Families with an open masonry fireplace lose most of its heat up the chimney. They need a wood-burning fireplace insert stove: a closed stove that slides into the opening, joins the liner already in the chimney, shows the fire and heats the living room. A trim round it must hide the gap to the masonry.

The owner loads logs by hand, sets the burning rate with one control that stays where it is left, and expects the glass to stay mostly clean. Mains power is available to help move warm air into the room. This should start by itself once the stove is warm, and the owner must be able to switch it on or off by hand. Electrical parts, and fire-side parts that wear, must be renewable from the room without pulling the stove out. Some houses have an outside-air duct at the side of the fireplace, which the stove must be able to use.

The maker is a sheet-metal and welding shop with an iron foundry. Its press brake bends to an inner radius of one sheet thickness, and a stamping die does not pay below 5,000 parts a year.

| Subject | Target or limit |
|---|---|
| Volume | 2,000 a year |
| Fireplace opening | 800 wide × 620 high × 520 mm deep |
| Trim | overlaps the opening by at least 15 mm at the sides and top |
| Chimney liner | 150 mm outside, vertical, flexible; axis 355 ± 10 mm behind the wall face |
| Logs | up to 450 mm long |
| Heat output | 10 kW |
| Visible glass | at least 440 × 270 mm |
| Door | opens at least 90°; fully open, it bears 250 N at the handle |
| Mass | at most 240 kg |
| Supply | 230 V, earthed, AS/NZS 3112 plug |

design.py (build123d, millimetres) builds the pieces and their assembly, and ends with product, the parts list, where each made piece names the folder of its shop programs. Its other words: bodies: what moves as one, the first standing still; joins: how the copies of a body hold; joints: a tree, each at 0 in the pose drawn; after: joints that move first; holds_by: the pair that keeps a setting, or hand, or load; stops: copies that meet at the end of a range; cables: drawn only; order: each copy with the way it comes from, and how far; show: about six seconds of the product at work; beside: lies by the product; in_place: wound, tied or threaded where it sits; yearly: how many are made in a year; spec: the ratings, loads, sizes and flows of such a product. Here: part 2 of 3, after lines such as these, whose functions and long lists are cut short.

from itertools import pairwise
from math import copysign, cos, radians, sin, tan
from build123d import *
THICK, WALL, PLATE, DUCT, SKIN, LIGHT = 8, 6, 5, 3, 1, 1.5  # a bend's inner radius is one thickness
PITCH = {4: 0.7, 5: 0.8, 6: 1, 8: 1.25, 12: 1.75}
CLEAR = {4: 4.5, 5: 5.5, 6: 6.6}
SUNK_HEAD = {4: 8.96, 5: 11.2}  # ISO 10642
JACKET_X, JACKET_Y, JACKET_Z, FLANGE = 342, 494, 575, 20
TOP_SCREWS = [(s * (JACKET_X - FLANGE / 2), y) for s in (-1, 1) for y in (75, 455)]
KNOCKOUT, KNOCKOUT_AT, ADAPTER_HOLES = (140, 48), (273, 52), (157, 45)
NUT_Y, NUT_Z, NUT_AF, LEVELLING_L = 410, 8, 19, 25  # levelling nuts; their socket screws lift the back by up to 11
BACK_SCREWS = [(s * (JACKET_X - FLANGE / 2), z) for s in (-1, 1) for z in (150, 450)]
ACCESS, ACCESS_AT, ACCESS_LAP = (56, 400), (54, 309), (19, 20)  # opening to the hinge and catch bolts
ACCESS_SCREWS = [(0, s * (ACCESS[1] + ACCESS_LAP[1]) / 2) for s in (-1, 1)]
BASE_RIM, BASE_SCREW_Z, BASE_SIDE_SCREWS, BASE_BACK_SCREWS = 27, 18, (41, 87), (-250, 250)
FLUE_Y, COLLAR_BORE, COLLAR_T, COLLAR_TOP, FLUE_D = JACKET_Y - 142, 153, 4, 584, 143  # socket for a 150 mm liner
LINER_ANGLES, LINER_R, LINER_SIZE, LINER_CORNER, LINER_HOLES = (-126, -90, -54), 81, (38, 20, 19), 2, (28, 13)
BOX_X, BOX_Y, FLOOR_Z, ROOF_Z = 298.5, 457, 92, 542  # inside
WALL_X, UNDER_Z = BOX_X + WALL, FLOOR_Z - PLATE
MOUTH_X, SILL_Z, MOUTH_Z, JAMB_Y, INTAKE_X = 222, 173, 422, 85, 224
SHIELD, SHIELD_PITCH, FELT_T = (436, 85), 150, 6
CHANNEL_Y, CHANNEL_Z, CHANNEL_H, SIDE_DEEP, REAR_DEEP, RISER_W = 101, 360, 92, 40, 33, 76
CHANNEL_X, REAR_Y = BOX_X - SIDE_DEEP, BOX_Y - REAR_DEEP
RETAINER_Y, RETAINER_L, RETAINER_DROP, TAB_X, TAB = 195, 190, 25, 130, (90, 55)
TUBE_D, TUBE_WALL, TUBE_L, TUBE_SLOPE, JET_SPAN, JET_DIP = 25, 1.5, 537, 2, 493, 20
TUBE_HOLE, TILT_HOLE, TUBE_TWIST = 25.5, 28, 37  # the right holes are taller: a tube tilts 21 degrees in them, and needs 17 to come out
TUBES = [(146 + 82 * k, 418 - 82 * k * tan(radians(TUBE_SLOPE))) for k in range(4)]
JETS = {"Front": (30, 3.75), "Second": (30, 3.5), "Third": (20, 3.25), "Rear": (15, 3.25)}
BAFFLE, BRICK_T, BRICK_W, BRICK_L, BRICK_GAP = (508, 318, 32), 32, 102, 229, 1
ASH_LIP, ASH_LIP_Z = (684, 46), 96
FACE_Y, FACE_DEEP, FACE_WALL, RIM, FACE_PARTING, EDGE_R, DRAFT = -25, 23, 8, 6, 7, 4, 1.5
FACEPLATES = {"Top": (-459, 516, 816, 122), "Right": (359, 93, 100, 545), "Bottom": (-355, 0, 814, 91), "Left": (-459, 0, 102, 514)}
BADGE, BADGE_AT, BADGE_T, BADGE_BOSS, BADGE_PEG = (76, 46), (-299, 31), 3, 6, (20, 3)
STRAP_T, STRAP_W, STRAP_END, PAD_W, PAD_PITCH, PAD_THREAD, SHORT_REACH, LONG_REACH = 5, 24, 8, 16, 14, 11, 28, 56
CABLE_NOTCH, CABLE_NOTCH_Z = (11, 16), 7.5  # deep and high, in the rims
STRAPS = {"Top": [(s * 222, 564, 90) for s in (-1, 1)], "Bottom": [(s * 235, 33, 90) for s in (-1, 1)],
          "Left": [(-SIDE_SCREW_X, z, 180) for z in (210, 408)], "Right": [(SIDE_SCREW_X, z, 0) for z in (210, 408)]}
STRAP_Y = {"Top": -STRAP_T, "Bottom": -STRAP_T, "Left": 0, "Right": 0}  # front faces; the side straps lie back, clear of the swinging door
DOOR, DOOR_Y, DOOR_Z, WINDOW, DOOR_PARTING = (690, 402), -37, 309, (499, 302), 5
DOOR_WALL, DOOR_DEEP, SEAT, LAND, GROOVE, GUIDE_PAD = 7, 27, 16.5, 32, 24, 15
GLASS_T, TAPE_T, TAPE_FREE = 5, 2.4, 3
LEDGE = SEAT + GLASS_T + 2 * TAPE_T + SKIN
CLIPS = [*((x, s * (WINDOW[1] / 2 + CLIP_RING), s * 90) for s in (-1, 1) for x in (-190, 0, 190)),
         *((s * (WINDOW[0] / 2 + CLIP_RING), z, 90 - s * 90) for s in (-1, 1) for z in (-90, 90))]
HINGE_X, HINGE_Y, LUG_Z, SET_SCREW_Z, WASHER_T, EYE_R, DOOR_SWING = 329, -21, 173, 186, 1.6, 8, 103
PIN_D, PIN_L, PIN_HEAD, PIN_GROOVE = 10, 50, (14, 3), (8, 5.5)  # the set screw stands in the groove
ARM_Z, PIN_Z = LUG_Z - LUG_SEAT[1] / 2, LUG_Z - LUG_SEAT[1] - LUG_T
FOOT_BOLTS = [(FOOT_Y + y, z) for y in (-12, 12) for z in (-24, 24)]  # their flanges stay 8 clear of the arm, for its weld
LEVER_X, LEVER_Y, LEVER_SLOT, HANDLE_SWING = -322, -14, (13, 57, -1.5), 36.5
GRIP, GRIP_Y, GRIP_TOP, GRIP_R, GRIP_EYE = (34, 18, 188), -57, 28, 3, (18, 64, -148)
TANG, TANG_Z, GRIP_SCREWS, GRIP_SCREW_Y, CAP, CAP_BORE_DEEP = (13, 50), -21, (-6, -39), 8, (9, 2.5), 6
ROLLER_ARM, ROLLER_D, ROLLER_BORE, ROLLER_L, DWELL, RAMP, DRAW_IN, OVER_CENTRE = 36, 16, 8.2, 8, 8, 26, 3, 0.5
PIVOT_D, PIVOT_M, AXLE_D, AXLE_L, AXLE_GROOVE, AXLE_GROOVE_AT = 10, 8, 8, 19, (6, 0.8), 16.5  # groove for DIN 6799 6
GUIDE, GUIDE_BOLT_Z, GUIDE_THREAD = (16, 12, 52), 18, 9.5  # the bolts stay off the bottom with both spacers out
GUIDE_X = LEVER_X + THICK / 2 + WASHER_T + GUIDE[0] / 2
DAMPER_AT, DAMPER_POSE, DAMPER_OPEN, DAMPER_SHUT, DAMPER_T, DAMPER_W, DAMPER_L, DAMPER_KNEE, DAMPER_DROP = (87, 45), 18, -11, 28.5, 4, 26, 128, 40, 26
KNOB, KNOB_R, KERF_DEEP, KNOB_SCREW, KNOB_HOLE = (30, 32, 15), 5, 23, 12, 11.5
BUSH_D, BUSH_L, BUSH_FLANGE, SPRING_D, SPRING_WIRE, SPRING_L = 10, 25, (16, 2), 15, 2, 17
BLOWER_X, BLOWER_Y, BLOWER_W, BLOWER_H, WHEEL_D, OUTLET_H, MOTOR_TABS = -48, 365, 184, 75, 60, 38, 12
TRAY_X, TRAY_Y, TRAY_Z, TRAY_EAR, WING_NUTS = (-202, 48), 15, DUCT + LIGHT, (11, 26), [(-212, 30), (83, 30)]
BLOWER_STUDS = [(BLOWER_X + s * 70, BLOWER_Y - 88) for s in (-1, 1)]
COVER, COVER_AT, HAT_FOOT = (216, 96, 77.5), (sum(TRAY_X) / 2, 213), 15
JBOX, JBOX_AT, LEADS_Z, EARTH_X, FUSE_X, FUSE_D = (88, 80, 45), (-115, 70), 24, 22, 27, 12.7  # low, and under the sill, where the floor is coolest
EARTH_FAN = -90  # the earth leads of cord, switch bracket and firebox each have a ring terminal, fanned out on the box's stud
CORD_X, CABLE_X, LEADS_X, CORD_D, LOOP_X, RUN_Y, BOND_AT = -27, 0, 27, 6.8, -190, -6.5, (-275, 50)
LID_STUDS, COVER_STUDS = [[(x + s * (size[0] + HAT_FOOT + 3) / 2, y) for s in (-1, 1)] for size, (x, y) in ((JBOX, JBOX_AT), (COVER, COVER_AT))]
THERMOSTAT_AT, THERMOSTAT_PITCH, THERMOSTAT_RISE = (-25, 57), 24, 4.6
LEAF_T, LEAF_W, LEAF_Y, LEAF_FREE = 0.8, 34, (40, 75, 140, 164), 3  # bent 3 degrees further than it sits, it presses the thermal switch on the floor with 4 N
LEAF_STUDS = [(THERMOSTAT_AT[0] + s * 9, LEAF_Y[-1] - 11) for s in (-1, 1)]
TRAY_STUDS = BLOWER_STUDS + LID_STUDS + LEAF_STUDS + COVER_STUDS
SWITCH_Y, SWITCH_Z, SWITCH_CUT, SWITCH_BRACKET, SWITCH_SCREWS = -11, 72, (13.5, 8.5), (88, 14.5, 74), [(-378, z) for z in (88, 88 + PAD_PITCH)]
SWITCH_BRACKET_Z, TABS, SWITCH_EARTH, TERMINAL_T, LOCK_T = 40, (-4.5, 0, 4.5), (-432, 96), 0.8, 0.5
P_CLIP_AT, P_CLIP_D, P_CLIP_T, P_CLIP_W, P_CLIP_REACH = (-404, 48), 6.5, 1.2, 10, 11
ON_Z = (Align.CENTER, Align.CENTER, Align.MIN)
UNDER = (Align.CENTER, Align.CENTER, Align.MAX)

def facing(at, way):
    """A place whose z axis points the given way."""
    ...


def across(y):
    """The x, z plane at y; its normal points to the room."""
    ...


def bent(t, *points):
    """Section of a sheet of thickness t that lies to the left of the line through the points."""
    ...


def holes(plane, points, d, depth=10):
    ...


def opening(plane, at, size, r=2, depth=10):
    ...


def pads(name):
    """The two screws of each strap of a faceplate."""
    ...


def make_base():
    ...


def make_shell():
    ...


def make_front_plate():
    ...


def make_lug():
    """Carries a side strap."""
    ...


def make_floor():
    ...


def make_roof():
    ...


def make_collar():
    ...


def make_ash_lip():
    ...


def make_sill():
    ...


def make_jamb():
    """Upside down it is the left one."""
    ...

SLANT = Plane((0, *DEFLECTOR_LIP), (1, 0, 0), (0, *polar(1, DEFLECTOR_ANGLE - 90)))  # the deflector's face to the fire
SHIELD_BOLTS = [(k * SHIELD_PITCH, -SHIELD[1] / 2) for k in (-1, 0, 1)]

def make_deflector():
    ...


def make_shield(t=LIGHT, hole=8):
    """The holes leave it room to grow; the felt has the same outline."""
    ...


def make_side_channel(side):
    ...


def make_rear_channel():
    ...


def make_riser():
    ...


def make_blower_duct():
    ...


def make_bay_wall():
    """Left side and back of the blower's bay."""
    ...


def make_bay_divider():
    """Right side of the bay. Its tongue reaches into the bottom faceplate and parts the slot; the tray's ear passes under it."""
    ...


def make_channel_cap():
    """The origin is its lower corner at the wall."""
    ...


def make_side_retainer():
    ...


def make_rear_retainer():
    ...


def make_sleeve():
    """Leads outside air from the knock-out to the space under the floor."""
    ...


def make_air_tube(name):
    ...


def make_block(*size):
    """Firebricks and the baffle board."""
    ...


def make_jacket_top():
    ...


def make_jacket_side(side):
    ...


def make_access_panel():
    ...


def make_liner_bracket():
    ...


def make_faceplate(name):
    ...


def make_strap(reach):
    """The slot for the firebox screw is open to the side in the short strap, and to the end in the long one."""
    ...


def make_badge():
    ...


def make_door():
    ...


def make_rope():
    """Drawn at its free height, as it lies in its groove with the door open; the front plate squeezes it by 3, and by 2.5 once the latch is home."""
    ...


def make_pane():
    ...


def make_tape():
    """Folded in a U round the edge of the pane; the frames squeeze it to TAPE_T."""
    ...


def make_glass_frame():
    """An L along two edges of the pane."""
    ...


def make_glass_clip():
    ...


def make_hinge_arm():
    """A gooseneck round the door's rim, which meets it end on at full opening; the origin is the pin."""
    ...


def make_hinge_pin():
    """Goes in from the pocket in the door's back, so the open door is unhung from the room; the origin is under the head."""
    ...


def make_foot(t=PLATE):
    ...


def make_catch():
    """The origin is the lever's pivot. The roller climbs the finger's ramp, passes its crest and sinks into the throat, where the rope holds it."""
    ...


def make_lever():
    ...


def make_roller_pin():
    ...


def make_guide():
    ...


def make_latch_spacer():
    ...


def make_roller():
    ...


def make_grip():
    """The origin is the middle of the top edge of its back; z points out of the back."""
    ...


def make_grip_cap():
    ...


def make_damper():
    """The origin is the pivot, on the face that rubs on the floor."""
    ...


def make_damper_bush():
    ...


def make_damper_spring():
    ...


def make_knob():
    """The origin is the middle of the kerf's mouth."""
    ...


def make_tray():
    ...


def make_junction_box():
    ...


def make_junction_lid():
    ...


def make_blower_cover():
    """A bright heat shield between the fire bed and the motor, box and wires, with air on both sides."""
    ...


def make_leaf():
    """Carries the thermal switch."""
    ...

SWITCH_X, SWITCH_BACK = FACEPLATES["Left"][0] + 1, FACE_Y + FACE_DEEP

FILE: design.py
def make_switch_bracket():
    wide, deep, high = SWITCH_BRACKET
    with BuildPart() as bracket:
        with BuildSketch(Plane.XY.offset(SWITCH_BRACKET_Z)):
            add(bent(SKIN, (SWITCH_X + wide, SWITCH_BACK), (SWITCH_X, SWITCH_BACK), (SWITCH_X, SWITCH_BACK - deep)))
        extrude(amount=high)
        opening(Plane.YZ.offset(SWITCH_X), (SWITCH_Y, SWITCH_Z), SWITCH_CUT[::-1], 0.3)
        holes(across(SWITCH_BACK), SWITCH_SCREWS, CLEAR[5])
        holes(across(SWITCH_BACK), [SWITCH_EARTH, P_CLIP_AT], 4)
    return bracket.part

# ---- Bought parts

def make_blower():
    """Housing and shaded-pole motor; the origin is the foot of the outlet."""
    axis = (-45, BLOWER_H / 2 + 2)
    with BuildPart() as blower:
        with BuildSketch(Plane.YZ):
            Polygon((0, 0), (0, OUTLET_H), (-8, OUTLET_H), (-8, 60), (-24, BLOWER_H), (-80, BLOWER_H), (-80, 2), (-96, 2), (-96, 0), align=None)
        extrude(amount=BLOWER_W / 2 + 2, both=True)
        with BuildSketch(Plane.YZ):  # scroll: in at the front, out at the back
            Polygon((0, 2), (0, OUTLET_H - 3), (-10, OUTLET_H - 3), (-10, 59), (-25, BLOWER_H - 2), (-80, BLOWER_H - 2), (-80, 22), (-62, 2), align=None)
        extrude(amount=BLOWER_W / 2, both=True, mode=Mode.SUBTRACT)
        with Locations(*[(0, -79, z) for z in range(32, 70, 10)], *[(0, -1, z) for z in (13, 24)]):  # finger guards
            Box(BLOWER_W, 2, 1.5)
        with Locations((-BLOWER_W / 2 - 2, *axis)):
            Box(58, 62, 60, align=(Align.MAX, Align.CENTER, Align.CENTER))
        holes(Plane.YZ, [axis], 6.1, BLOWER_W / 2 + 2)
        holes(Plane.XY, [(x - BLOWER_X, y - BLOWER_Y) for x, y in BLOWER_STUDS], CLEAR[4] + 1, 2)
    return blower.part


def make_motor_terminals():
    with BuildPart() as terminals:
        Box(26, 5, 14, align=(Align.CENTER, Align.MAX, Align.CENTER))
        with GridLocations(MOTOR_TABS, 1, 2, 1):
            Box(0.8, 12, 6.3, align=(Align.CENTER, Align.MAX, Align.CENTER))
    return terminals.part


def make_blower_wheel():
    with BuildPart() as wheel:
        with BuildSketch(), PolarLocations(WHEEL_D / 2 - 4, 18):
            Rectangle(8, 0.8, rotation=40)
        extrude(amount=BLOWER_W / 2 - 3, both=True)
        with Locations((0, 0, BLOWER_W / 2 - 3), (0, 0, 3 - BLOWER_W / 2)):
            Cylinder(WHEEL_D / 2, 2)
            Cylinder(3, 9.8)
    return wheel.part


def make_thermostat():
    with BuildPart() as thermostat:
        with BuildSketch():
            SlotCenterToCenter(THERMOSTAT_PITCH, 8)
            Circle(10)
        extrude(amount=0.6)
        with Locations((0, 0, THERMOSTAT_RISE)):
            Cylinder(7.5, 11, align=UNDER)
        fillet(thermostat.edges().sort_by(Axis.Z)[-1], 1.2)
        with Locations((-4, 0, THERMOSTAT_RISE - 11), (4, 0, THERMOSTAT_RISE - 11)):
            Box(0.8, 6.3, 9, align=UNDER)
        holes(Plane.XY, [(s * THERMOSTAT_PITCH / 2, 0) for s in (-1, 1)], 3.4)
    return thermostat.part


def make_thermostat_boot():
    """Stretched over the body and tabs of the thermal switch."""
    with BuildPart() as boot:
        with Locations((0, 0, -1.5)):
            Cylinder(8.7, 22, align=UNDER)
            Cylinder(7.3, 21, align=UNDER, mode=Mode.SUBTRACT)
        holes(Plane.XY, [(-4, 0), (4, 0)], 4.4, 30)
    return boot.part


def make_p_clip():
    """The origin is the foot of its hole."""
    r = P_CLIP_D / 2 + P_CLIP_T
    with BuildPart() as clip:
        with BuildSketch(Plane.XZ):
            with Locations((-5, 0)):
                Rectangle(P_CLIP_REACH + 5, 2 * P_CLIP_T, align=Align.MIN)
            with Locations((P_CLIP_REACH, r)):
                Circle(r)
                Circle(P_CLIP_D / 2, mode=Mode.SUBTRACT)
        extrude(amount=P_CLIP_W / 2, both=True)
        Hole(CLEAR[4] / 2)
    return clip.part


def make_fuse_holder():
    with BuildPart() as holder:
        Cylinder(7.5, 9, align=ON_Z)
        Cylinder(FUSE_D / 2 - 0.1, 24, align=UNDER)
        with BuildSketch(Plane.XZ):  # snap wedges
            Polygon((6, -SKIN), (6.9, -SKIN), (6, -7), align=None)
            mirror(about=Plane.YZ)
        extrude(amount=1.5, both=True)
        with Locations((-3, 0, -24), (3, 0, -24)):
            Box(0.6, 4.8, 7, align=UNDER)
    return holder.part


def make_switch():
    with BuildPart() as switch:
        Box(SWITCH_CUT[0] + 1.5, SWITCH_CUT[1] + 2, 1.5, align=ON_Z)
        Box(SWITCH_CUT[0] - 0.3, SWITCH_CUT[1] - 0.3, 11, align=UNDER)
        with BuildSketch(Plane.XZ):  # snap wedges
            Polygon((6.5, -SKIN), (7.3, -SKIN), (6.5, -7), align=None)
            mirror(about=Plane.YZ)
        extrude(amount=2, both=True)
        Box(11.5, 6.6, 12, mode=Mode.SUBTRACT)
        with Locations(*[(x, 0, -11) for x in TABS]):
            Box(0.6, 3.7, 6, align=UNDER)
        holes(Plane.XZ, [(0, 0)], 1.3, 3.8)
    return switch.part


def make_rocker():
    with BuildPart() as rocker:
        with BuildSketch(Plane.XZ):
            Circle(5.5)
            Polygon((0, 2.5), (6, 4), (6, 6), (-6, 6), (-6, 4), align=None, mode=Mode.SUBTRACT)
        extrude(amount=3.2, both=True)
        Cylinder(0.6, 7.5, rotation=(90, 0, 0))
    return rocker.part


def make_boot():
    """Stretched over the back of the switch."""
    w, h = [size - 0.9 for size in SWITCH_CUT]
    with BuildPart() as boot:
        with BuildSketch(Plane.XY.offset(-7.2)):
            RectangleRounded(w + 2.6, h + 2.6, 1)
        extrude(amount=-20)
        Box(w, h, 52, mode=Mode.SUBTRACT)
        holes(Plane.XY, [(x, 0) for x in TABS], 2.4, 30)
    return boot.part


def make_grommet(hole, bore, panel):
    with BuildPart() as grommet:
        Cylinder(hole / 2, panel, align=UNDER)
        Cylinder(hole / 2 + 1.5, 2, align=ON_Z)
        with Locations((0, 0, -panel)):
            Cone(hole / 2 - 0.5, hole / 2 + 0.8, 2, align=UNDER)
        Hole(bore / 2)
    return grommet.part


def make_strain_relief():
    with BuildPart() as relief:
        Cylinder(5.9, SKIN, align=UNDER)
        with Locations((0, 0, -SKIN)):
            Cone(5.1, 6.5, 8, align=UNDER)
        Box(20, 10.6, 20, mode=Mode.INTERSECT)
        Cylinder(7.5, 6.4, align=ON_Z)
        Hole(3.4)
    return relief.part


def make_ring_terminal():
    with BuildPart() as terminal:
        Cylinder(4, TERMINAL_T, align=ON_Z)
        Box(3, 8, TERMINAL_T, align=(Align.CENTER, Align.MAX, Align.MIN))
        with Locations((0, -11, 2)):
            Cylinder(2, 10, rotation=(90, 0, 0))
        Hole(2.15)
    return terminal.part


def make_plug():
    with BuildPart() as plug:
        Cone(19, 7, 42, align=ON_Z)
        with PolarLocations(8, 3):
            Box(6.3, 1.6, 17, align=UNDER)
    return plug.part


HEXAGON, NUT_HIGH = {4: 7, 6: 11, 12: NUT_AF}, {4: 3.2, 6: 5, 12: 10}
PAN = {2.9: (5.5, 2.4), 4: (8, 3.1), 4.2: (8, 3.5), 5: (9.5, 3.7)}
BUTTON = {4: (7.6, 2.2, 2.5, 1.3), 5: (9.5, 2.75, 3, 1.6)}  # head and its height, key and its depth


def make_bolt(length):
    """ISO 4017 M5."""
    with BuildPart() as bolt:
        with BuildSketch():
            RegularPolygon(4, 6, major_radius=False)
        extrude(amount=3.5)
        Cylinder(2.5, length, align=UNDER)
    return bolt.part


def make_flange_bolt(length):
    """DIN 6921 M6."""
    with BuildPart() as bolt:
        with BuildSketch():
            RegularPolygon(5, 6, major_radius=False)
        extrude(amount=6.6)
        Cylinder(7.1, 1.1, align=ON_Z)
        with Locations((0, 0, 1.1)):
            Cone(7.1, 4.9, 0.9, align=ON_Z)
        Cylinder(3, length, align=UNDER)
    return bolt.part


def make_button_screw(d, length):
    """ISO 7380."""
    head, high, key, deep = BUTTON[d]
    with BuildPart() as screw:
        Cylinder(head / 2, high, align=ON_Z)
        fillet(screw.edges().sort_by(Axis.Z)[-1], head / 4)
        with BuildSketch(Plane.XY.offset(high)):
            RegularPolygon(key / 2, 6, major_radius=False)
        extrude(amount=-deep, mode=Mode.SUBTRACT)
        Cylinder(d / 2, length, align=UNDER)
    return screw.part


def make_pan_screw(d, length):
    head, high = PAN[d]
    with BuildPart() as screw:
        Cylinder(head / 2, high, align=ON_Z)
        fillet(screw.edges().sort_by(Axis.Z)[-1], high / 2)
        with Locations((0, 0, high)), PolarLocations(0, 2, angular_range=180):
            Box(head / 2, d / 6, high, mode=Mode.SUBTRACT)
        Cylinder(d / 2, length, align=UNDER)
    return screw.part

def make_sunk_screw(d, length):
    with BuildPart() as screw:
        Cone(d / 2, SUNK_HEAD[d] / 2, (SUNK_HEAD[d] - d) / 2, align=UNDER)
        Cylinder(d / 2, length, align=UNDER)
        with BuildSketch():
            RegularPolygon((d + 1) / 4, 6, major_radius=False)
        extrude(amount=-1.5, mode=Mode.SUBTRACT)
    return screw.part


def make_shoulder_screw():
    """ISO 7379; the shoulder's end lies on z = 0."""
    with BuildPart() as screw:
        Cylinder(PIVOT_D / 2, 10, align=ON_Z)
        Cylinder(PIVOT_M / 2, 13, align=UNDER)
        with Locations((0, 0, 10)):
            Cylinder(8, 7, align=ON_Z)
        with BuildSketch(screw.faces().sort_by(Axis.Z)[-1]):
            RegularPolygon(2.5, 6, major_radius=False)
        extrude(amount=-4.2, mode=Mode.SUBTRACT)
    return screw.part


def make_e_clip():
    """DIN 6799."""
    with BuildPart() as clip:
        with BuildSketch():
            Circle(6)
            Circle(AXLE_GROOVE[0] / 2, mode=Mode.SUBTRACT)
            Rectangle(6, 5.3, align=(Align.MIN, Align.CENTER), mode=Mode.SUBTRACT)
        extrude(amount=0.7)
    return clip.part


def make_nut(d):
    with BuildPart() as nut:
        with BuildSketch():
            RegularPolygon(HEXAGON[d] / 2, 6, major_radius=False, rotation=30)
        extrude(amount=NUT_HIGH[d])
        Hole(d / 2)
    return nut.part


def make_wing_nut():
    with BuildPart() as nut:
        with BuildSketch(Plane.YZ):
            Polygon((0, 3), (5, 3), (15, 10), (13, 15.6), (8, 15.6), (4, 7.8), (0, 7.8), align=None)
            mirror(about=Plane.YZ)
        extrude(amount=1.2, both=True)
        Cone(6, 4.8, 7.8, align=ON_Z)
        Hole(3)
    return nut.part


def make_washer(bore, outside, t):
    with BuildPart() as washer:
        Cylinder(outside / 2, t, align=ON_Z)
        Hole(bore / 2)
    return washer.part


def make_pin(d, length, align=ON_Z):
    with BuildPart() as pin:
        Cylinder(d / 2, length, align=align)
    return pin.part


# ---- Where things stand

SIDES, UP, DOWN, FRONT, BACK, LEFT, RIGHT = (-1, 1), (0, 0, 1), (0, 0, -1), (0, -1, 0), (0, 1, 0), (-1, 0, 0), (1, 0, 0)
ON_DOOR, ON_FACE, ON_BOX = Pos(0, DOOR_Y, DOOR_Z), Pos(0, FACE_Y, 0), Pos(*JBOX_AT, TRAY_Z)
ON_DAMPER = Pos(*DAMPER_AT, UNDER_Z) * Rot(Z=DAMPER_POSE)
ON_KNOB = ON_DAMPER * Pos(0, KERF_DEEP - DAMPER_L, -DAMPER_DROP - DAMPER_T / 2)
ON_THERMOSTAT, NUT_X = Pos(*THERMOSTAT_AT, UNDER_Z - THERMOSTAT_RISE), JACKET_X - SKIN + NUT_AF / 2
ON_SWITCH = Plane((SWITCH_X, SWITCH_Y, SWITCH_Z), UP, LEFT).location
ON_LINER = [Pos(0, FLUE_Y, JACKET_Z) * Rot(Z=a) * Pos(LINER_R, 0) for a in LINER_ANGLES]
ON_CLIP = [ON_DOOR * across(LEDGE).location * Pos(x, z) * Rot(Z=a) * Rot(X=180) for x, z, a in CLIPS]
ON_STRAP = {name: [across(STRAP_Y[name]).location * Pos(x, z) * Rot(Z=a) for x, z, a in straps] for name, straps in STRAPS.items()}
BRICK_Z, BRICK_STEP, CATCH_X, WHEEL_AT = FLOOR_Z + BRICK_T, BRICK_W + BRICK_GAP, -WALL_X - WALL - PLATE, (BLOWER_X, BLOWER_Y - 45, TRAY_Z + BLOWER_H / 2 + 2)
TERMINALS_AT = Vector(WHEEL_AT) - Vector(BLOWER_W / 2 + 32, 31)
PLUG_AT = Vector(-545, -22, 19)  # on the hearth, in the room
FLOOR_X, FLOOR_Y, ENTRY_Y, ENTRY_X = 176, 197, JAMB_Y + 4 + BRICK_W / 2, TAB_X + TAB[0] / 2 + 2 + BRICK_W / 2
FLOOR_BRICKS = [(s * FLOOR_X, FLOOR_Y + k * BRICK_STEP) for s in SIDES for k in (2, 1, 0)]
FRONT_BRICKS = [(s * FLOOR_X, FLOOR_Y - BRICK_STEP / 2 - 27.5) for s in SIDES]
REAR_BRICKS = [(s * (RISER_W / 2 + BRICK_STEP * (k + 0.5)), BOX_Y - BRICK_T / 2) for s in SIDES for k in (0, 1)]
SIDE_BRICKS = [(s * (BOX_X - BRICK_T / 2), BOX_Y - WALL - BRICK_STEP * (k + 0.5)) for s in SIDES for k in (0, 1, 2)]


def in_lever(x):
    """The plane of the latch at x, about the lever's pivot."""
    return Plane.YZ.offset(x).location * Pos(LEVER_Y, DOOR_Z)


if __name__ == "__main__":
    brick, jamb, sleeve, cap, side_retainer, rear_retainer = make_block(BRICK_L, BRICK_W, BRICK_T), make_jamb(), make_sleeve(), make_channel_cap(), make_side_retainer(), make_rear_retainer()
    front_brick, panel, liner, clip, frame = make_block(BRICK_L, 54, BRICK_T), make_access_panel(), make_liner_bracket(), make_glass_clip(), make_glass_frame()
    short_strap, long_strap, arm, foot, spacer, grip_cap = make_strap(SHORT_REACH), make_strap(LONG_REACH), make_hinge_arm(), make_foot(), make_latch_spacer(), make_grip_cap()
    m6, m5, m4, tapping, small = make_flange_bolt(12), make_pan_screw(5, 10), make_pan_screw(4, 8), make_pan_screw(4.2, 9.5), make_pan_screw(2.9, 6.5)
    catch_bolt, guide_bolt, grip_screw, pin, set_screw = make_flange_bolt(20), make_bolt(20), make_button_screw(4, 20), make_hinge_pin(), make_pin(5, 10, UNDER)
    weld_nut, shield_nut, nut, wing_nut, stud, base_stud = make_nut(12), make_nut(6), make_nut(4), make_wing_nut(), make_pin(4, 10), make_pin(6, 16)
    lug, strap_screw, relief, levelling_screw = make_lug(), make_sunk_screw(5, 12), make_strain_relief(), make_pin(12, LEVELLING_L, UNDER)
    turned = [Rot(Z=180), Rot()]  # for the left and the right side
    upright = Pos(0, 0, BRICK_Z + BRICK_L / 2) * Rot(Y=90) * Pos(0, 0, -BRICK_T / 2)
    clip_stud = across(SWITCH_BACK).location * Pos(*P_CLIP_AT)
    earths = [ON_BOX * Pos(EARTH_X, 0), across(SWITCH_BACK).location * Pos(*SWITCH_EARTH) * Rot(Z=90)]
    bonds = [*[p * Pos(0, 0, SKIN) for p in earths], Plane.XZ.location * Pos(*BOND_AT)]  # box, switch bracket and firebox
    lock_washer, terminal, faceplate_screw = make_washer(4.3, 8, LOCK_T), make_ring_terminal(), make_button_screw(5, 10)
    assembly = Compound(children=[
        Pos() * make_base(),  # Base-1
        Pos() * make_shell(),  # Shell-1
        Pos() * make_front_plate(),  # Front plate-1
        Pos() * make_floor(),  # Floor-1
        Pos() * make_roof(),  # Roof-1
        Pos(0, FLUE_Y, ROOF_Z + THICK) * make_collar(),  # Collar-1
        Pos(0, 0, ASH_LIP_Z) * make_ash_lip(),  # Ash lip-1
        Pos() * make_sill(),  # Sill-1
        *[Pos(0, 0, (FLOOR_Z + ROOF_Z) / 2) * Rot(Y=a) * jamb for a in (180, 0)],  # Jamb
        Pos() * make_deflector(),  # Deflector-1
        *[SLANT.location * Pos(*p) * shield_nut for p in SHIELD_BOLTS],  # Shield nut
        SLANT.location * make_shield(FELT_T, 15),  # Deflector insulation-1
        SLANT.offset(NUT_HIGH[6]).location * make_shield(),  # Deflector shield-1
        *[SLANT.offset(NUT_HIGH[6] + LIGHT).location * Pos(*p) * m6 for p in SHIELD_BOLTS],  # Shield bolt
        Pos() * make_side_channel(-1),  # Left channel-1
        Pos() * make_side_channel(1),  # Right channel-1
        Pos() * make_rear_channel(),  # Rear channel-1
        Pos(0, BOX_Y, FLOOR_Z) * make_riser(),  # Riser-1
        *[Pos(s * BOX_X, CHANNEL_Y - DUCT / 2, CHANNEL_Z) * t * Plane.XZ.location * cap for s, t in zip(SIDES, turned)],  # Channel cap
        *[Pos(s * CHANNEL_X, RETAINER_Y + RETAINER_L / 2, CHANNEL_Z) * t * side_retainer for s, t in zip(SIDES, turned)],  # Side retainer
        *[across(REAR_Y).location * Pos(s * TAB_X, CHANNEL_Z - RETAINER_DROP) * rear_retainer for s in SIDES],  # Rear retainer
        Pos(0, *TUBES[0]) * make_air_tube("Front"),  # Front air tube-1
        Pos(0, *TUBES[1]) * make_air_tube("Second"),  # Second air tube-1
        Pos(0, *TUBES[2]) * make_air_tube("Third"),  # Third air tube-1
        Pos(0, *TUBES[3]) * make_air_tube("Rear"),  # Rear air tube-1
        Pos(0, *TUBES[0]) * Rot(X=-TUBE_SLOPE) * Pos(0, REAR_Y - 2 - TUBES[0][0] - BAFFLE[1] / 2, TUBE_D / 2) * make_block(*BAFFLE),  # Baffle board-1
        *[Pos(x, y, FLOOR_Z) * brick for x, y in FLOOR_BRICKS],  # Firebrick
        *[Pos(x, y) * Rot(Z=90) * upright * brick for x, y in REAR_BRICKS],  # Firebrick
        *[Pos(x, y) * upright * brick for x, y in SIDE_BRICKS],  # Firebrick
        *[Pos(x, y, FLOOR_Z) * front_brick for x, y in FRONT_BRICKS],  # Front brick
        Pos(0, REAR_Y - 4 - 103, FLOOR_Z) * make_block(114, 206, BRICK_T),  # Long middle brick-1
        Pos(0, REAR_Y - 4 - 206 - BRICK_STEP / 2, FLOOR_Z) * make_block(114, BRICK_W, BRICK_T),  # Short middle brick-1
        Pos(BLOWER_X, BOX_Y, DUCT) * Rot(Z=180) * Rot(X=-90) * make_blower_duct(),  # Blower duct-1
        Pos() * make_bay_wall(),  # Bay wall-1
        Pos() * make_bay_divider(),  # Bay divider-1
        *[Pos(s * WALL_X, *KNOCKOUT_AT) * t * sleeve for s, t in zip(SIDES, turned)],  # Air sleeve
        *[Pos(s * NUT_X, NUT_Y, NUT_Z) * weld_nut for s in SIDES],  # Levelling nut
        *[Pos(s * NUT_X, NUT_Y, LEVELLING_L) * levelling_screw for s in SIDES],  # Levelling screw
        *[across(STRAP_T + PLATE).location * Pos(copysign(WALL_X, x), z) * Rot(Z=a) * lug for x, z, a in STRAPS["Left"] + STRAPS["Right"]],  # Faceplate lug
        Pos() * make_jacket_top(),  # Jacket top-1
        Pos() * make_jacket_side(-1),  # Left jacket-1
        Pos() * make_jacket_side(1),  # Right jacket-1
        *[Pos(s * JACKET_X, *ACCESS_AT) * t * Plane.YZ.location * panel for s, t in zip(SIDES, turned)],  # Access panel
        *[facing((s * (JACKET_X + SKIN), ACCESS_AT[0], ACCESS_AT[1] + z), (s, 0, 0)) * tapping for s in SIDES for _, z in ACCESS_SCREWS],  # Panel screw
        *[Pos(x, y, JACKET_Z) * tapping for x, y in TOP_SCREWS],  # Top screw
        *[facing((x, JACKET_Y, z), BACK) * tapping for x, z in BACK_SCREWS],  # Back screw
        *[facing((s * JACKET_X, y, BASE_SCREW_Z), (s, 0, 0)) * m5 for s in SIDES for y in BASE_SIDE_SCREWS],  # Base screw
        *[facing((x, JACKET_Y, BASE_SCREW_Z), BACK) * m5 for x in BASE_BACK_SCREWS],  # Base screw
        *[p * liner for p in ON_LINER],  # Liner bracket
        *[p * Pos(LINER_HOLES[0], 0, LIGHT) * tapping for p in ON_LINER],  # Liner screw
        ON_FACE * make_faceplate("Top"),  # Top faceplate-1
        ON_FACE * make_faceplate("Bottom"),  # Bottom faceplate-1
        ON_FACE * make_faceplate("Left"),  # Left faceplate-1
        ON_FACE * make_faceplate("Right"),  # Right faceplate-1
        *[p * short_strap for name in ("Top", "Bottom") for p in ON_STRAP[name]],  # Short strap
        *[p * long_strap for name in ("Left", "Right") for p in ON_STRAP[name]],  # Long strap
        *[facing((p.X, STRAP_Y[name] + STRAP_T, p.Y), BACK) * strap_screw for name in STRAPS for pad in pads(name) for p in pad],  # Strap screw
        *[p * faceplate_screw for name in STRAPS for p in ON_STRAP[name]],  # Faceplate screw
        across(FACE_Y).location * Pos(*BADGE_AT) * make_badge(),  # Badge-1
        facing((BADGE_AT[0], FACE_Y + FACE_WALL, BADGE_AT[1]), BACK) * make_washer(3.2, 9, 0.8),  # Badge washer-1
        facing((BADGE_AT[0], FACE_Y + FACE_WALL + 0.8, BADGE_AT[1]), BACK) * small,  # Badge screw-1
        ON_DOOR * make_door(),  # Door-1
        ON_DOOR * make_rope(),  # Door rope-1
        ON_DOOR * across(SEAT + TAPE_T + GLASS_T).location * make_pane(),  # Glass-1
        ON_DOOR * across(SEAT + TAPE_T + GLASS_T / 2).location * make_tape(),  # Glass gasket-1
        *[ON_DOOR * across(LEDGE).location * t * frame for t in turned],  # Glass frame
        *[p * clip for p in ON_CLIP],  # Glass clip
        *[p * Pos(0, 0, LIGHT) * m4 for p in ON_CLIP],  # Clip screw
        *[Pos(HINGE_X, HINGE_Y, DOOR_Z + s * ARM_Z) * arm for s in SIDES],  # Hinge arm
        *[Plane.YZ.offset(WALL_X).location * Pos(0, DOOR_Z + s * ARM_Z) * foot for s in SIDES],  # Hinge foot
        *[facing((WALL_X + PLATE, y, DOOR_Z + s * ARM_Z + z), RIGHT) * m6 for s in SIDES for y, z in FOOT_BOLTS],  # Hinge bolt
        *[facing((HINGE_X, HINGE_Y, DOOR_Z + s * PIN_Z), (0, 0, s)) * pin for s in SIDES],  # Hinge pin
        *[facing((HINGE_X, HINGE_Y + PIN_GROOVE[0] / 2 + 10, DOOR_Z + s * SET_SCREW_Z), BACK) * set_screw for s in SIDES],  # Set screw
        Pos(HINGE_X, HINGE_Y, DOOR_Z + LUG_Z - WASHER_T) * make_washer(10.1, 16, WASHER_T),  # Hinge washer-1
        in_lever(CATCH_X) * make_catch(),  # Catch-1
        Plane.YZ.offset(CATCH_X + PLATE).location * Pos(0, DOOR_Z) * make_foot(WALL),  # Catch spacer-1
        *[facing((CATCH_X, y, DOOR_Z + z), LEFT) * catch_bolt for y, z in FOOT_BOLTS],  # Catch bolt
        Pos(GUIDE_X, LEVER_Y, DOOR_Z) * make_guide(),  # Handle guide-1
        *[ON_DOOR * across(GUIDE_PAD + k * SKIN).location * Pos(GUIDE_X, 0) * spacer for k in (1, 2)],  # Latch spacer
        *[facing((GUIDE_X, LEVER_Y + GUIDE[1] / 2, DOOR_Z + s * GUIDE_BOLT_Z), BACK) * guide_bolt for s in SIDES],  # Guide bolt
        in_lever(LEVER_X + THICK / 2) * make_washer(10.5, 18, WASHER_T),  # Lever washer-1
        in_lever(GUIDE_X - GUIDE[0] / 2) * Rot(Y=180) * make_shoulder_screw(),  # Pivot screw, thread lock-1
        in_lever(LEVER_X) * make_lever(),  # Lever-1
        in_lever(LEVER_X - THICK / 2) * Pos(ROLLER_ARM, 0) * make_roller_pin(),  # Roller pin-1
        in_lever(LEVER_X + THICK / 2) * Pos(ROLLER_ARM, 0, 0.2) * make_roller(),  # Roller-1
        in_lever(LEVER_X - THICK / 2) * Pos(ROLLER_ARM, 0, AXLE_GROOVE_AT + 0.05) * make_e_clip(),  # Roller clip-1
        Plane((LEVER_X, LEVER_Y + GRIP_Y, DOOR_Z + GRIP_TOP), LEFT, BACK).location * make_grip(),  # Grip-1
        *[in_lever(LEVER_X - GRIP[0] / 2 + CAP_BORE_DEEP) * Pos(GRIP_Y - GRIP_SCREW_Y, z) * Rot(Y=180) * grip_screw for z in GRIP_SCREWS],  # Grip screw
        *[in_lever(LEVER_X - GRIP[0] / 2) * Pos(GRIP_Y - GRIP_SCREW_Y, z) * grip_cap for z in GRIP_SCREWS],  # Grip cap
        ON_DAMPER * make_damper(),  # Damper-1
        ON_DAMPER * Pos(0, 0, -BUSH_L) * make_damper_bush(),  # Damper bush-1
        ON_DAMPER * Pos(0, 0, -DAMPER_T - 2) * make_washer(10.5, 20, 2),  # Damper washer-1
        ON_DAMPER * Pos(0, 0, BUSH_FLANGE[1] - BUSH_L) * make_damper_spring(),  # Damper spring-1
        facing((*DAMPER_AT, UNDER_Z - BUSH_L), DOWN) * make_bolt(30),  # Damper bolt-1
        ON_KNOB * make_knob(),  # Air knob-1

        ON_KNOB * facing((0, -KNOB_SCREW, -KNOB[2] / 2), DOWN) * make_sunk_screw(4, 10),  # Knob screw-1
        Pos(0, 0, DUCT) * make_tray(),  # Blower tray-1
        *[Pos(x, y) * base_stud for x, y in WING_NUTS],  # Base stud
        *[Pos(x, y, TRAY_Z) * wing_nut for x, y in WING_NUTS],  # Wing nut
        Pos(BLOWER_X, BLOWER_Y, TRAY_Z) * make_blower(),  # Blower-1
        Pos(TERMINALS_AT) * make_motor_terminals(),  # Motor terminals-1
        facing(WHEEL_AT, RIGHT) * make_blower_wheel(),  # Blower wheel-1
        *[Pos(x, y, DUCT) * stud for x, y in TRAY_STUDS],  # Tray stud
        *[Pos(x, y, TRAY_Z + 2) * nut for x, y in BLOWER_STUDS],  # Blower nut
        Pos(*COVER_AT, TRAY_Z) * make_blower_cover(),  # Blower cover-1
        *[Pos(x, y, TRAY_Z + SKIN) * nut for x, y in COVER_STUDS],  # Cover nut
        ON_BOX * make_junction_box(),  # Junction box-1
        ON_BOX * make_junction_lid(),  # Junction box lid-1
        *[Pos(x, y, TRAY_Z + SKIN) * nut for x, y in LID_STUDS],  # Lid nut
        *[p * stud for p in earths],  # Earth stud
        *[p * lock_washer for p in bonds],  # Toothed washer
        *[p * Pos(0, 0, LOCK_T) * terminal for p in bonds],  # Earth terminal
        *[bonds[0] * Pos(0, 0, LOCK_T + k * TERMINAL_T) * Rot(Z=k * EARTH_FAN) * terminal for k in (1, 2)],  # Earth terminal
        *[p * Pos(0, 0, LOCK_T + n * TERMINAL_T) * nut for p, n in zip(bonds, (3, 1))],  # Earth nut
        bonds[2] * Pos(0, 0, LOCK_T + TERMINAL_T) * m4,  # Earth screw-1
        Pos(0, 0, TRAY_Z) * make_leaf(),  # Thermal switch leaf-1
        *[Pos(x, y, TRAY_Z + LEAF_T) * nut for x, y in LEAF_STUDS],  # Leaf nut
        ON_THERMOSTAT * make_thermostat(),  # Thermal switch-1
        *[ON_THERMOSTAT * Pos(s * THERMOSTAT_PITCH / 2, 0, 0.6) * small for s in SIDES],  # Thermal switch screw
        ON_THERMOSTAT * make_thermostat_boot(),  # Thermal switch boot-1
        ON_BOX * across(-JBOX[1] / 2).location * Pos(FUSE_X, LEADS_Z) * make_fuse_holder(),  # Fuse holder-1
        *[ON_BOX * across(JBOX[1] / 2).location * Pos(x, LEADS_Z) * Rot(Y=180) * relief for x in (CORD_X, CABLE_X)],  # Strain relief
        ON_BOX * facing((LEADS_X, JBOX[1] / 2, LEADS_Z), BACK) * make_grommet(12, 8, SKIN),  # Box grommet-1
        Pos() * make_switch_bracket(),  # Switch bracket-1
        *[facing((x, SWITCH_BACK, z), BACK) * m5 for x, z in SWITCH_SCREWS],  # Switch screw
        ON_SWITCH * make_switch(),  # Rocker switch-1
        ON_SWITCH * make_rocker(),  # Rocker-1
        ON_SWITCH * make_boot(),  # Switch boot-1
        clip_stud * stud,  # Cable clip stud-1
        clip_stud * Pos(0, 0, SKIN) * make_p_clip(),  # Cable clip-1
        clip_stud * Pos(0, 0, SKIN + 2 * P_CLIP_T) * nut,  # Cable clip nut-1
        facing(PLUG_AT, RIGHT) * make_plug(),  # Mains plug-1
    ])


# ---- The product

PAINT, STEEL, IRON, SHEET, GALVANISED, STAINLESS = "#3a3a3c paint", "mild steel S235", "cast iron", "steel DC01", "galvanised steel DX51D", "stainless steel 304"


def made(material, finish, *names):
    return {name: {"folder": name.lower().replace(" ", "_"), "material": material, "finish": finish} for name in names}


def bought(what, *names, **more):
    return {name: {"bought": what, **more} for name in names}


def screwed(d, start, end):
    """The thread of a bought part: a screw's runs down from its head, a nut's up from its seat."""
    return [{"male": end < 0, "d": d, "pitch": PITCH[d], "from": [0, 0, start], "to": [0, 0, end]}]


def copies(name, *numbers):
    """Copies 1 to n, or first to last."""
    first, last = (1, *numbers)[-2:]
    return [f"{name}-{k}" for k in range(first, last + 1)]


def put(what, way, travel=60, **more):
    return {"put": what if isinstance(what, list) else [what], "from": way, "travel": travel, **more}


def lead(what, *path):
    return {"put": [what], "path": [move for move in path if any(move)]}


def group(name, *steps):
    return {"group": name, "steps": [{"put": [steps[0]]}, *steps[1:]]}


def through_door(copy, x, y, z, *first):
    """A brick's way out of the firebox: its first moves, to the middle, up over the sill and out."""
    return lead(copy, *first, (-x, 0, 0), (0, ENTRY_Y - y, 0), (0, 0, SILL_Z + 1.5 - z), (0, -240, 0))


def hung(k, strap, first):
    """The two straps of a faceplate, and their screws."""
    return [put(copies(strap, first, first + 1), BACK), put(copies("Strap screw", 4 * k + 1, 4 * k + 4), BACK)]


def wire(finish, *through, d=2.2):
    return {"d": d, "finish": finish, "through": [["frame", list(p), list(way)] for p, way in through]}


def in_box(x, y, z):
    return JBOX_AT[0] + x, JBOX_AT[1] + y, TRAY_Z + z


def to_surround(x, z):
    """Out of the back of the junction box, round a loop that lets the tray slide out, and into the hollow of the bottom faceplate."""
    start = Vector(in_box(x, JBOX[1] / 2 + 8, LEADS_Z))
    r = (start.X - LOOP_X) / 2
    return [(in_box(x, JBOX[1] / 2 - 10, LEADS_Z), BACK), (start, BACK), ((start.X - r, start.Y + r, (start.Z + z) / 2), LEFT), ((LOOP_X, start.Y, z), FRONT),
            ((LOOP_X, RUN_Y + 24, z), FRONT), ((LOOP_X - 24, RUN_Y, z), LEFT)]


def to_switch(k):
    return [*SWITCH_CABLE, ((SWITCH_X + 30, SWITCH_Y, SWITCH_Z + TABS[k]), LEFT), ((SWITCH_X + 16, SWITCH_Y, SWITCH_Z + TABS[k]), LEFT)]


def to_motor(tab):
    return [(TERMINALS_AT + Vector(tab * MOTOR_TABS / 2, -11), BACK)]


def from_thermostat(tab):
    x, y = THERMOSTAT_AT[0] + 4 * tab, THERMOSTAT_AT[1]
    return [((x, y, UNDER_Z - 18), DOWN), ((x, y, UNDER_Z - 30), DOWN), ((x - 28, y + 55, TRAY_Z + LEADS_Z + 3 * tab), BACK)]


def into_box(tab):
    return [(in_box(LEADS_X + 2, JBOX[1] / 2 + 3, LEADS_Z + 1.5 * tab), FRONT), (in_box(LEADS_X / 2, 15, LEADS_Z + 1.5 * tab), LEFT)]


def earth_end(k):
    """The barrel of a ring terminal on the box's stud, counted from below."""
    return in_box(*Vector(EARTH_X, 0, SKIN + LOCK_T + k * TERMINAL_T + 2) + Vector(0, -15).rotate(Axis.Z, k * EARTH_FAN))


def tilted_in(k):
    """An air tube is untwisted, slid right, lowered at its left end and drawn out of its right hole; the tilt is left out of this path."""
    y, z = TUBES[k]
    return {**lead(f"{TUBE_NAMES[k]}-1", (15, 0, 0), (-15, 0, DOOR_Z - z), (0, -y - 60, 0)), "turn": {"at": [0, y, z], "axis": RIGHT, "angle": TUBE_TWIST}}


TUBE_NAMES, EARTH_STACK = [f"{name} air tube" for name in JETS], ("Toothed washer", "Earth terminal", "Earth nut")
CORD_Z, CABLE_Z, BOND_Z = [CABLE_NOTCH_Z + z for z in (4, 11, 15.7)]
CORD_END = in_box(CORD_X, JBOX[1] / 2 - 10, LEADS_Z)
IN_CLIP = Vector(P_CLIP_AT[0] + P_CLIP_REACH, SWITCH_BACK - SKIN - P_CLIP_T - P_CLIP_D / 2, P_CLIP_AT[1])
SWITCH_CABLE = [*to_surround(CABLE_X, CABLE_Z), ((IN_CLIP.X + 25, RUN_Y, CABLE_Z), LEFT), (IN_CLIP - Vector(0, 0, P_CLIP_W / 2), UP), (IN_CLIP + Vector(0, 0, P_CLIP_W), UP)]
FUSE_IN, FUSE_OUT = [in_box(FUSE_X + x, 30 - JBOX[1] / 2, LEADS_Z) for x in (3, -3)]
BLOWER = "tangential blower 60 x 180 with guards, 230 V 25 W, thermally protected"
BRICK_LOOK = {"finish": "#d9c7a0 ceramic", "material": "ceramic"}
ZINC = {"finish": "zinc steel", "material": "steel"}
WELDS = {"Base-1": ["Shell-1", "Front plate-1", "Blower duct-1", "Bay wall-1", "Bay divider-1", *copies("Levelling nut", 2)], "Bay wall-1": ["Bay divider-1", "Blower duct-1", "Front plate-1"],
         "Shell-1": ["Floor-1", "Front plate-1", "Roof-1", "Riser-1", "Left channel-1", "Right channel-1", "Rear channel-1", *copies("Jamb", 2), *copies("Air sleeve", 2), *copies("Faceplate lug", 4)],
         "Front plate-1": ["Floor-1", "Roof-1", "Ash lip-1", "Sill-1", *copies("Jamb", 2)], "Floor-1": ["Riser-1", "Sill-1", *copies("Jamb", 2)],
         "Sill-1": copies("Jamb", 2), "Deflector-1": [*copies("Jamb", 2), *copies("Shield nut", 3)], "Roof-1": ["Collar-1", "Deflector-1", *copies("Jamb", 2)],
         "Rear channel-1": ["Left channel-1", "Right channel-1", "Riser-1", *copies("Rear retainer", 2)],
         "Left channel-1": ["Channel cap-1", "Side retainer-1"], "Right channel-1": ["Channel cap-2", "Side retainer-2"],
         "Hinge foot-1": ["Hinge arm-1"], "Hinge foot-2": ["Hinge arm-2"], "Lever-1": ["Roller pin-1"], "Blower tray-1": ["Junction box-1"]}  # MIG; shield nuts and junction box are resistance welded
RESTS = {"Floor-1": [*copies("Firebrick", 6), *copies("Front brick", 2), "Long middle brick-1", "Short middle brick-1"],
         "Firebrick-1": [*copies("Firebrick", 7, 8), "Firebrick-11"], "Firebrick-2": ["Firebrick-12"], "Firebrick-3": ["Firebrick-13"],
         "Firebrick-4": [*copies("Firebrick", 9, 10), "Firebrick-14"], "Firebrick-5": ["Firebrick-15"], "Firebrick-6": ["Firebrick-16"],
         **{f"{name}-1": ["Baffle board-1"] for name in TUBE_NAMES}}

product = {
    "name": "Wood-burning fireplace insert stove",
    "yearly": 2000,
    "pieces": {
        **made(STEEL, PAINT, "Base", "Shell", "Front plate", "Floor", "Roof", "Collar", "Ash lip", "Sill", "Jamb", "Deflector", "Left channel", "Right channel", "Rear channel", "Riser",
               "Channel cap", "Side retainer", "Rear retainer", "Blower duct", "Bay wall", "Bay divider", "Air sleeve", "Faceplate lug", "Hinge foot", "Catch spacer", "Handle guide"),
        **made("structural steel S355", PAINT, "Short strap", "Long strap", "Hinge arm", "Catch", "Lever", "Roller pin", "Damper"),
        **made(SHEET, PAINT, "Jacket top", "Left jacket", "Right jacket", "Access panel", "Liner bracket", "Glass frame", "Glass clip", "Latch spacer"),
        **made(IRON, PAINT, "Door", *[f"{name} faceplate" for name in FACEPLATES]),
        **made(GALVANISED, "zinc steel", "Blower tray", "Blower cover", "Junction box", "Junction box lid", "Switch bracket"),
        **made(STAINLESS, "stainless steel", "Deflector shield", "Damper spring", "Thermal switch leaf", *TUBE_NAMES),
        **made("free-cutting steel 11SMnPb30", "zinc steel", "Roller", "Damper bush"),
        **made("alloy steel 42CrMo4", "blackened steel", "Hinge pin"),
        **made("maple", "maple", "Grip", "Grip cap", "Air knob"),
        **made("zinc", "nickel", "Badge"),
        **bought("firebrick 229 x 102 x 32", "Firebrick", grams=1500, **BRICK_LOOK),
        **bought("firebrick 229 x 54 x 32", "Front brick", grams=790, **BRICK_LOOK),
        **bought("firebrick 206 x 114 x 32", "Long middle brick", grams=1500, **BRICK_LOOK),
        **bought("firebrick 114 x 102 x 32", "Short middle brick", grams=740, **BRICK_LOOK),
        **bought("ceramic fibre board 508 x 318 x 32, 1100 C", "Baffle board", finish="#eeeae0 ceramic", material="ceramic", grams=1800),
        **bought("ceramic fibre felt 436 x 85 x 6, 1260 C", "Deflector insulation", finish="#eeeae0 ceramic", material="ceramic fibre felt", grams=50),
        **bought("glass ceramic pane 515 x 318 x 5, 750 C", "Glass", finish="clear", material="glass ceramic", grams=2100),
        **bought("self-adhesive fibreglass gasket tape, 3 mm thick, 1.7 m", "Glass gasket", finish="black fabric", material="fibreglass fabric", grams=40),
        **bought("braided fibreglass stove rope 16 mm, 1.9 m, with high-temperature cement", "Door rope", finish="black fabric", material="fibreglass rope", grams=200),
        **bought("hex flange bolt M6 x 12, class 8.8, zinc plated, DIN 6921", "Hinge bolt", finish="zinc steel", material="steel, class 8.8", threads=screwed(6, -2, -12)),
        **bought("hex flange bolt M6 x 20, class 8.8, zinc plated, DIN 6921", "Catch bolt", finish="zinc steel", material="steel, class 8.8", threads=screwed(6, -2, -20)),
        **bought("hex flange bolt M6 x 12, stainless A2, DIN 6921", "Shield bolt", finish="stainless steel", material=STAINLESS, threads=screwed(6, -2, -12)),
        **bought("ISO4017 M5x30", "Damper bolt"), **bought("ISO4017 M5x20", "Guide bolt"), **bought("ISO10642 M5x12", "Strap screw"), **bought("ISO10642 M4x10", "Knob screw"),
        **bought("ISO7045 M5x10", "Base screw", "Switch screw"), **bought("ISO7380 M5x10", "Faceplate screw"), **bought("ISO7045 M4x8", "Clip screw", "Earth screw"), **bought("ISO7380 M4x20", "Grip screw"),
        **bought("TAPPING 4.2x9.5", "Panel screw", "Top screw", "Back screw", "Liner screw", finish="blackened steel"),
        **bought("TAPPING 2.9x6.5", "Badge screw", "Thermal switch screw"), **bought("ISO4026 M5x10", "Set screw"), **bought("ISO4026 M12x25", "Levelling screw"), **bought("DIN6799 6", "Roller clip"),
        **bought("shim ring DIN 988 10 x 16 x 1.6", "Hinge washer", finish="steel", material="steel"), **bought("ISO7089 M10", "Damper washer"),
        **bought("small washer ISO 7092 M10", "Lever washer", **ZINC), **bought("large washer ISO 7093 M3", "Badge washer", **ZINC),
        **bought("STUD M6x16", "Base stud"), **bought("STUD M4x10", "Tray stud", "Earth stud", "Cable clip stud"), **bought("DIN315 M6", "Wing nut"),
        **bought("ISO4032 M4", "Blower nut", "Cover nut", "Lid nut", "Leaf nut", "Earth nut", "Cable clip nut"),
        **bought("hexagon weld nut DIN 929 M12", "Levelling nut", finish=PAINT, material=STEEL, threads=screwed(12, 0, NUT_HIGH[12])),
        **bought("hexagon weld nut DIN 929 M6", "Shield nut", finish=PAINT, material=STEEL, threads=screwed(6, 0, NUT_HIGH[6])),
        **bought("shoulder screw 10 x 10, M8, ISO 7379, 12.9", "Pivot screw, thread lock", finish="blackened steel", material="alloy steel 12.9",
                 threads=screwed(PIVOT_M, -2.8, -13)),  # a thread lock that bears 340 C
        **bought(BLOWER, "Blower", grams=950, **ZINC), **bought(BLOWER, "Blower wheel", finish="aluminium", material="aluminium", grams=90),
        **bought(BLOWER, "Motor terminals", finish="black plastic", material="pps", grams=4),
        **bought("ceramic bimetal disc thermostat, 45 C, closes when hot, 250 V 10 A", "Thermal switch", finish="white ceramic", material="ceramic", grams=7),
        **bought("silicone insulating boot for a half-inch disc thermostat", "Thermal switch boot", finish="#a8432c rubber", material="silicone"),
        **bought("snap-in panel fuse holder, hole 12.7, with fuse 5 x 20 T 1 A 250 V", "Fuse holder", finish="black plastic", material="bakelite", grams=7),
        **bought("rocker switch 15 x 10.5, on-off-on, 250 V 3 A", "Rocker switch", "Rocker", finish="black plastic", material="pa66", grams=1),
        **bought("nylon snap-in cord strain relief for 6.8 mm cord", "Strain relief", finish="black plastic", material="pa6"),
        **bought("silicone grommet 12 x 8, 1 mm panel", "Box grommet", finish="black rubber", material="silicone"),
        **bought("nylon P-clip 6.5 mm, band 10 wide, M4", "Cable clip", finish="black plastic", material="pa66"),
        **bought("silicone insulating boot for a 15 x 10.5 rocker switch", "Switch boot", finish="black rubber", material="silicone"),
        **bought("toothed lock washer DIN 6798 M4", "Toothed washer", **ZINC),
        **bought("crimp ring terminal M4, 0.5-1.5 mm2", "Earth terminal", finish="tin", material="copper, tinned"),
        **bought("mains plug AS/NZS 3112, 10 A, on 2.4 m of 3 x 0.75 mm2 silicone cord", "Mains plug", finish="black plastic", material="pvc", grams=45),
    },
    "bodies": {
        "frame": ["Base-1"],
        "door": ["Door-1", "Door rope-1", "Glass-1", "Glass gasket-1", *copies("Glass frame", 2), *copies("Glass clip", 10), *copies("Clip screw", 10), *copies("Hinge pin", 2), *copies("Set screw", 2),
                 "Hinge washer-1", "Handle guide-1", *copies("Latch spacer", 2), *copies("Guide bolt", 2), "Lever washer-1", "Pivot screw, thread lock-1"],
        "handle": ["Lever-1", "Roller pin-1", "Roller clip-1", "Grip-1", *copies("Grip screw", 2), *copies("Grip cap", 2)],
        "roller": ["Roller-1"], "damper": ["Damper-1", "Air knob-1", "Knob screw-1"], "wheel": ["Blower wheel-1"], "rocker": ["Rocker-1"],
    },
    "joins": [
        *[[a, b, "weld"] for a, others in WELDS.items() for b in others],
        *[[b, a, "rests"] for a, others in RESTS.items() for b in others],
        ["Door rope-1", "Door-1", "glue"], *[[c, "Grip-1", "glue"] for c in copies("Grip cap", 2)],
        ["Glass gasket-1", "Glass-1", "glue"],  # only for fitting: the first fires burn the adhesive off, and the clips hold the tape
        *[[c, "Base-1", "press"] for c in copies("Base stud", 2)], *[[c, "Blower tray-1", "press"] for c in copies("Tray stud", 8)],  # clinch studs
        ["Earth stud-1", "Junction box-1", "press"], ["Earth stud-2", "Switch bracket-1", "press"], ["Cable clip stud-1", "Switch bracket-1", "press"],
        ["Switch boot-1", "Rocker switch-1", "press"], ["Thermal switch boot-1", "Thermal switch-1", "press"],  # stretched on by hand
        *[[c, "Junction box-1", "snap"] for c in [*copies("Strain relief", 2), "Fuse holder-1", "Box grommet-1"]], ["Rocker switch-1", "Switch bracket-1", "snap"],
    ],
    "joints": [
        {"name": "door", "type": "hinge", "on": "frame", "moves": "door", "at": [HINGE_X, HINGE_Y, DOOR_Z], "axis": UP, "range": [0, DOOR_SWING], "after": {"handle": HANDLE_SWING}},
        # Latched, the roller lies past the catch's crest, and the rope and the handle's weight keep it there; with the door open it sinks 7 degrees more, to the end of its slot
        {"name": "handle", "type": "hinge", "on": "door", "moves": "handle", "at": [LEVER_X, LEVER_Y, DOOR_Z], "axis": LEFT, "range": [0, HANDLE_SWING], "holds_by": "hand"},
        {"name": "roller", "type": "hinge", "on": "handle", "moves": "roller", "at": [CATCH_X, LEVER_Y + ROLLER_ARM, DOOR_Z], "axis": RIGHT},
        {"name": "damper", "type": "hinge", "on": "frame", "moves": "damper", "at": [*DAMPER_AT, UNDER_Z], "axis": UP, "range": [DAMPER_OPEN - DAMPER_POSE, DAMPER_SHUT - DAMPER_POSE], "holds_by": ["Damper washer-1", "Damper-1"]},
        {"name": "blower", "type": "hinge", "on": "frame", "moves": "wheel", "at": WHEEL_AT, "axis": RIGHT},
        {"name": "switch", "type": "hinge", "on": "frame", "moves": "rocker", "at": [SWITCH_X, SWITCH_Y, SWITCH_Z], "axis": BACK, "range": [-12, 12], "holds_by": ["Rocker switch-1", "Rocker-1"]},
    ],
    "stops": [
        {"joint": "door", "at": DOOR_SWING, "between": ["Door-1", "Hinge arm-2"]},
        {"joint": "handle", "at": 0, "between": ["Roller-1", "Catch-1"]}, {"joint": "handle", "at": HANDLE_SWING, "between": ["Lever-1", "Door-1"]},
        *[{"joint": "damper", "at": a - DAMPER_POSE, "between": ["Damper-1", "Bottom faceplate-1"]} for a in (DAMPER_OPEN, DAMPER_SHUT)],
    ],

    "cables": [  # silicone; soldered to the rocker switch and the fuse holder, on insulated push-on receptacles at motor and thermal switch
        wire("black rubber", *to_surround(CORD_X, CORD_Z), ((SWITCH_X, RUN_Y, CORD_Z), LEFT), (PLUG_AT + Vector(42, 0), LEFT), d=CORD_D),
        wire("black rubber", *SWITCH_CABLE, d=CORD_D),  # sheath of the four cores to the switch
        wire("green rubber", (CORD_END, FRONT), (in_box(0, -26, 12), RIGHT), (earth_end(0), BACK)),  # earth
        wire("green rubber", (earth_end(1), LEFT), (in_box(-3, 11, 7), BACK), *SWITCH_CABLE, ((SWITCH_EARTH[0] + 15, SWITCH_BACK - SKIN - LOCK_T - 2, SWITCH_EARTH[1]), LEFT)),
        wire("green rubber", (earth_end(2), BACK), (in_box(24, 22.5, 14), UP), *to_surround(LEADS_X, BOND_Z), ((BOND_AT[0] + 12, RUN_Y, BOND_Z), LEFT), ((BOND_AT[0], -LOCK_T - 2, BOND_AT[1] - 15), UP)),
        wire("blue rubber", (CORD_END, FRONT), (in_box(0, 12, LEADS_Z + 8), RIGHT), (in_box(LEADS_X - 2.3, JBOX[1] / 2, LEADS_Z), BACK), *to_motor(-1)),  # neutral
        wire("brown rubber", (CORD_END, FRONT), (in_box(10, 6, LEADS_Z - 8), RIGHT), (FUSE_IN, FRONT)),  # live
        wire("brown rubber", (FUSE_OUT, BACK), *to_switch(1)),
        wire("red rubber", *from_thermostat(-1), *into_box(-1), *to_switch(0)),  # automatic
        wire("black rubber", *from_thermostat(1), *into_box(1), *to_switch(2)),  # manual
        wire("black rubber", *from_thermostat(1), *to_motor(1)),
    ],
    "order": [
        {"put": ["Base-1"]}, put(copies("Base stud", 2), DOWN), put("Levelling nut-1", LEFT), put("Levelling nut-2", RIGHT),
        put("Bay wall-1", UP, 100), put("Bay divider-1", UP, 100), put("Blower duct-1", UP),
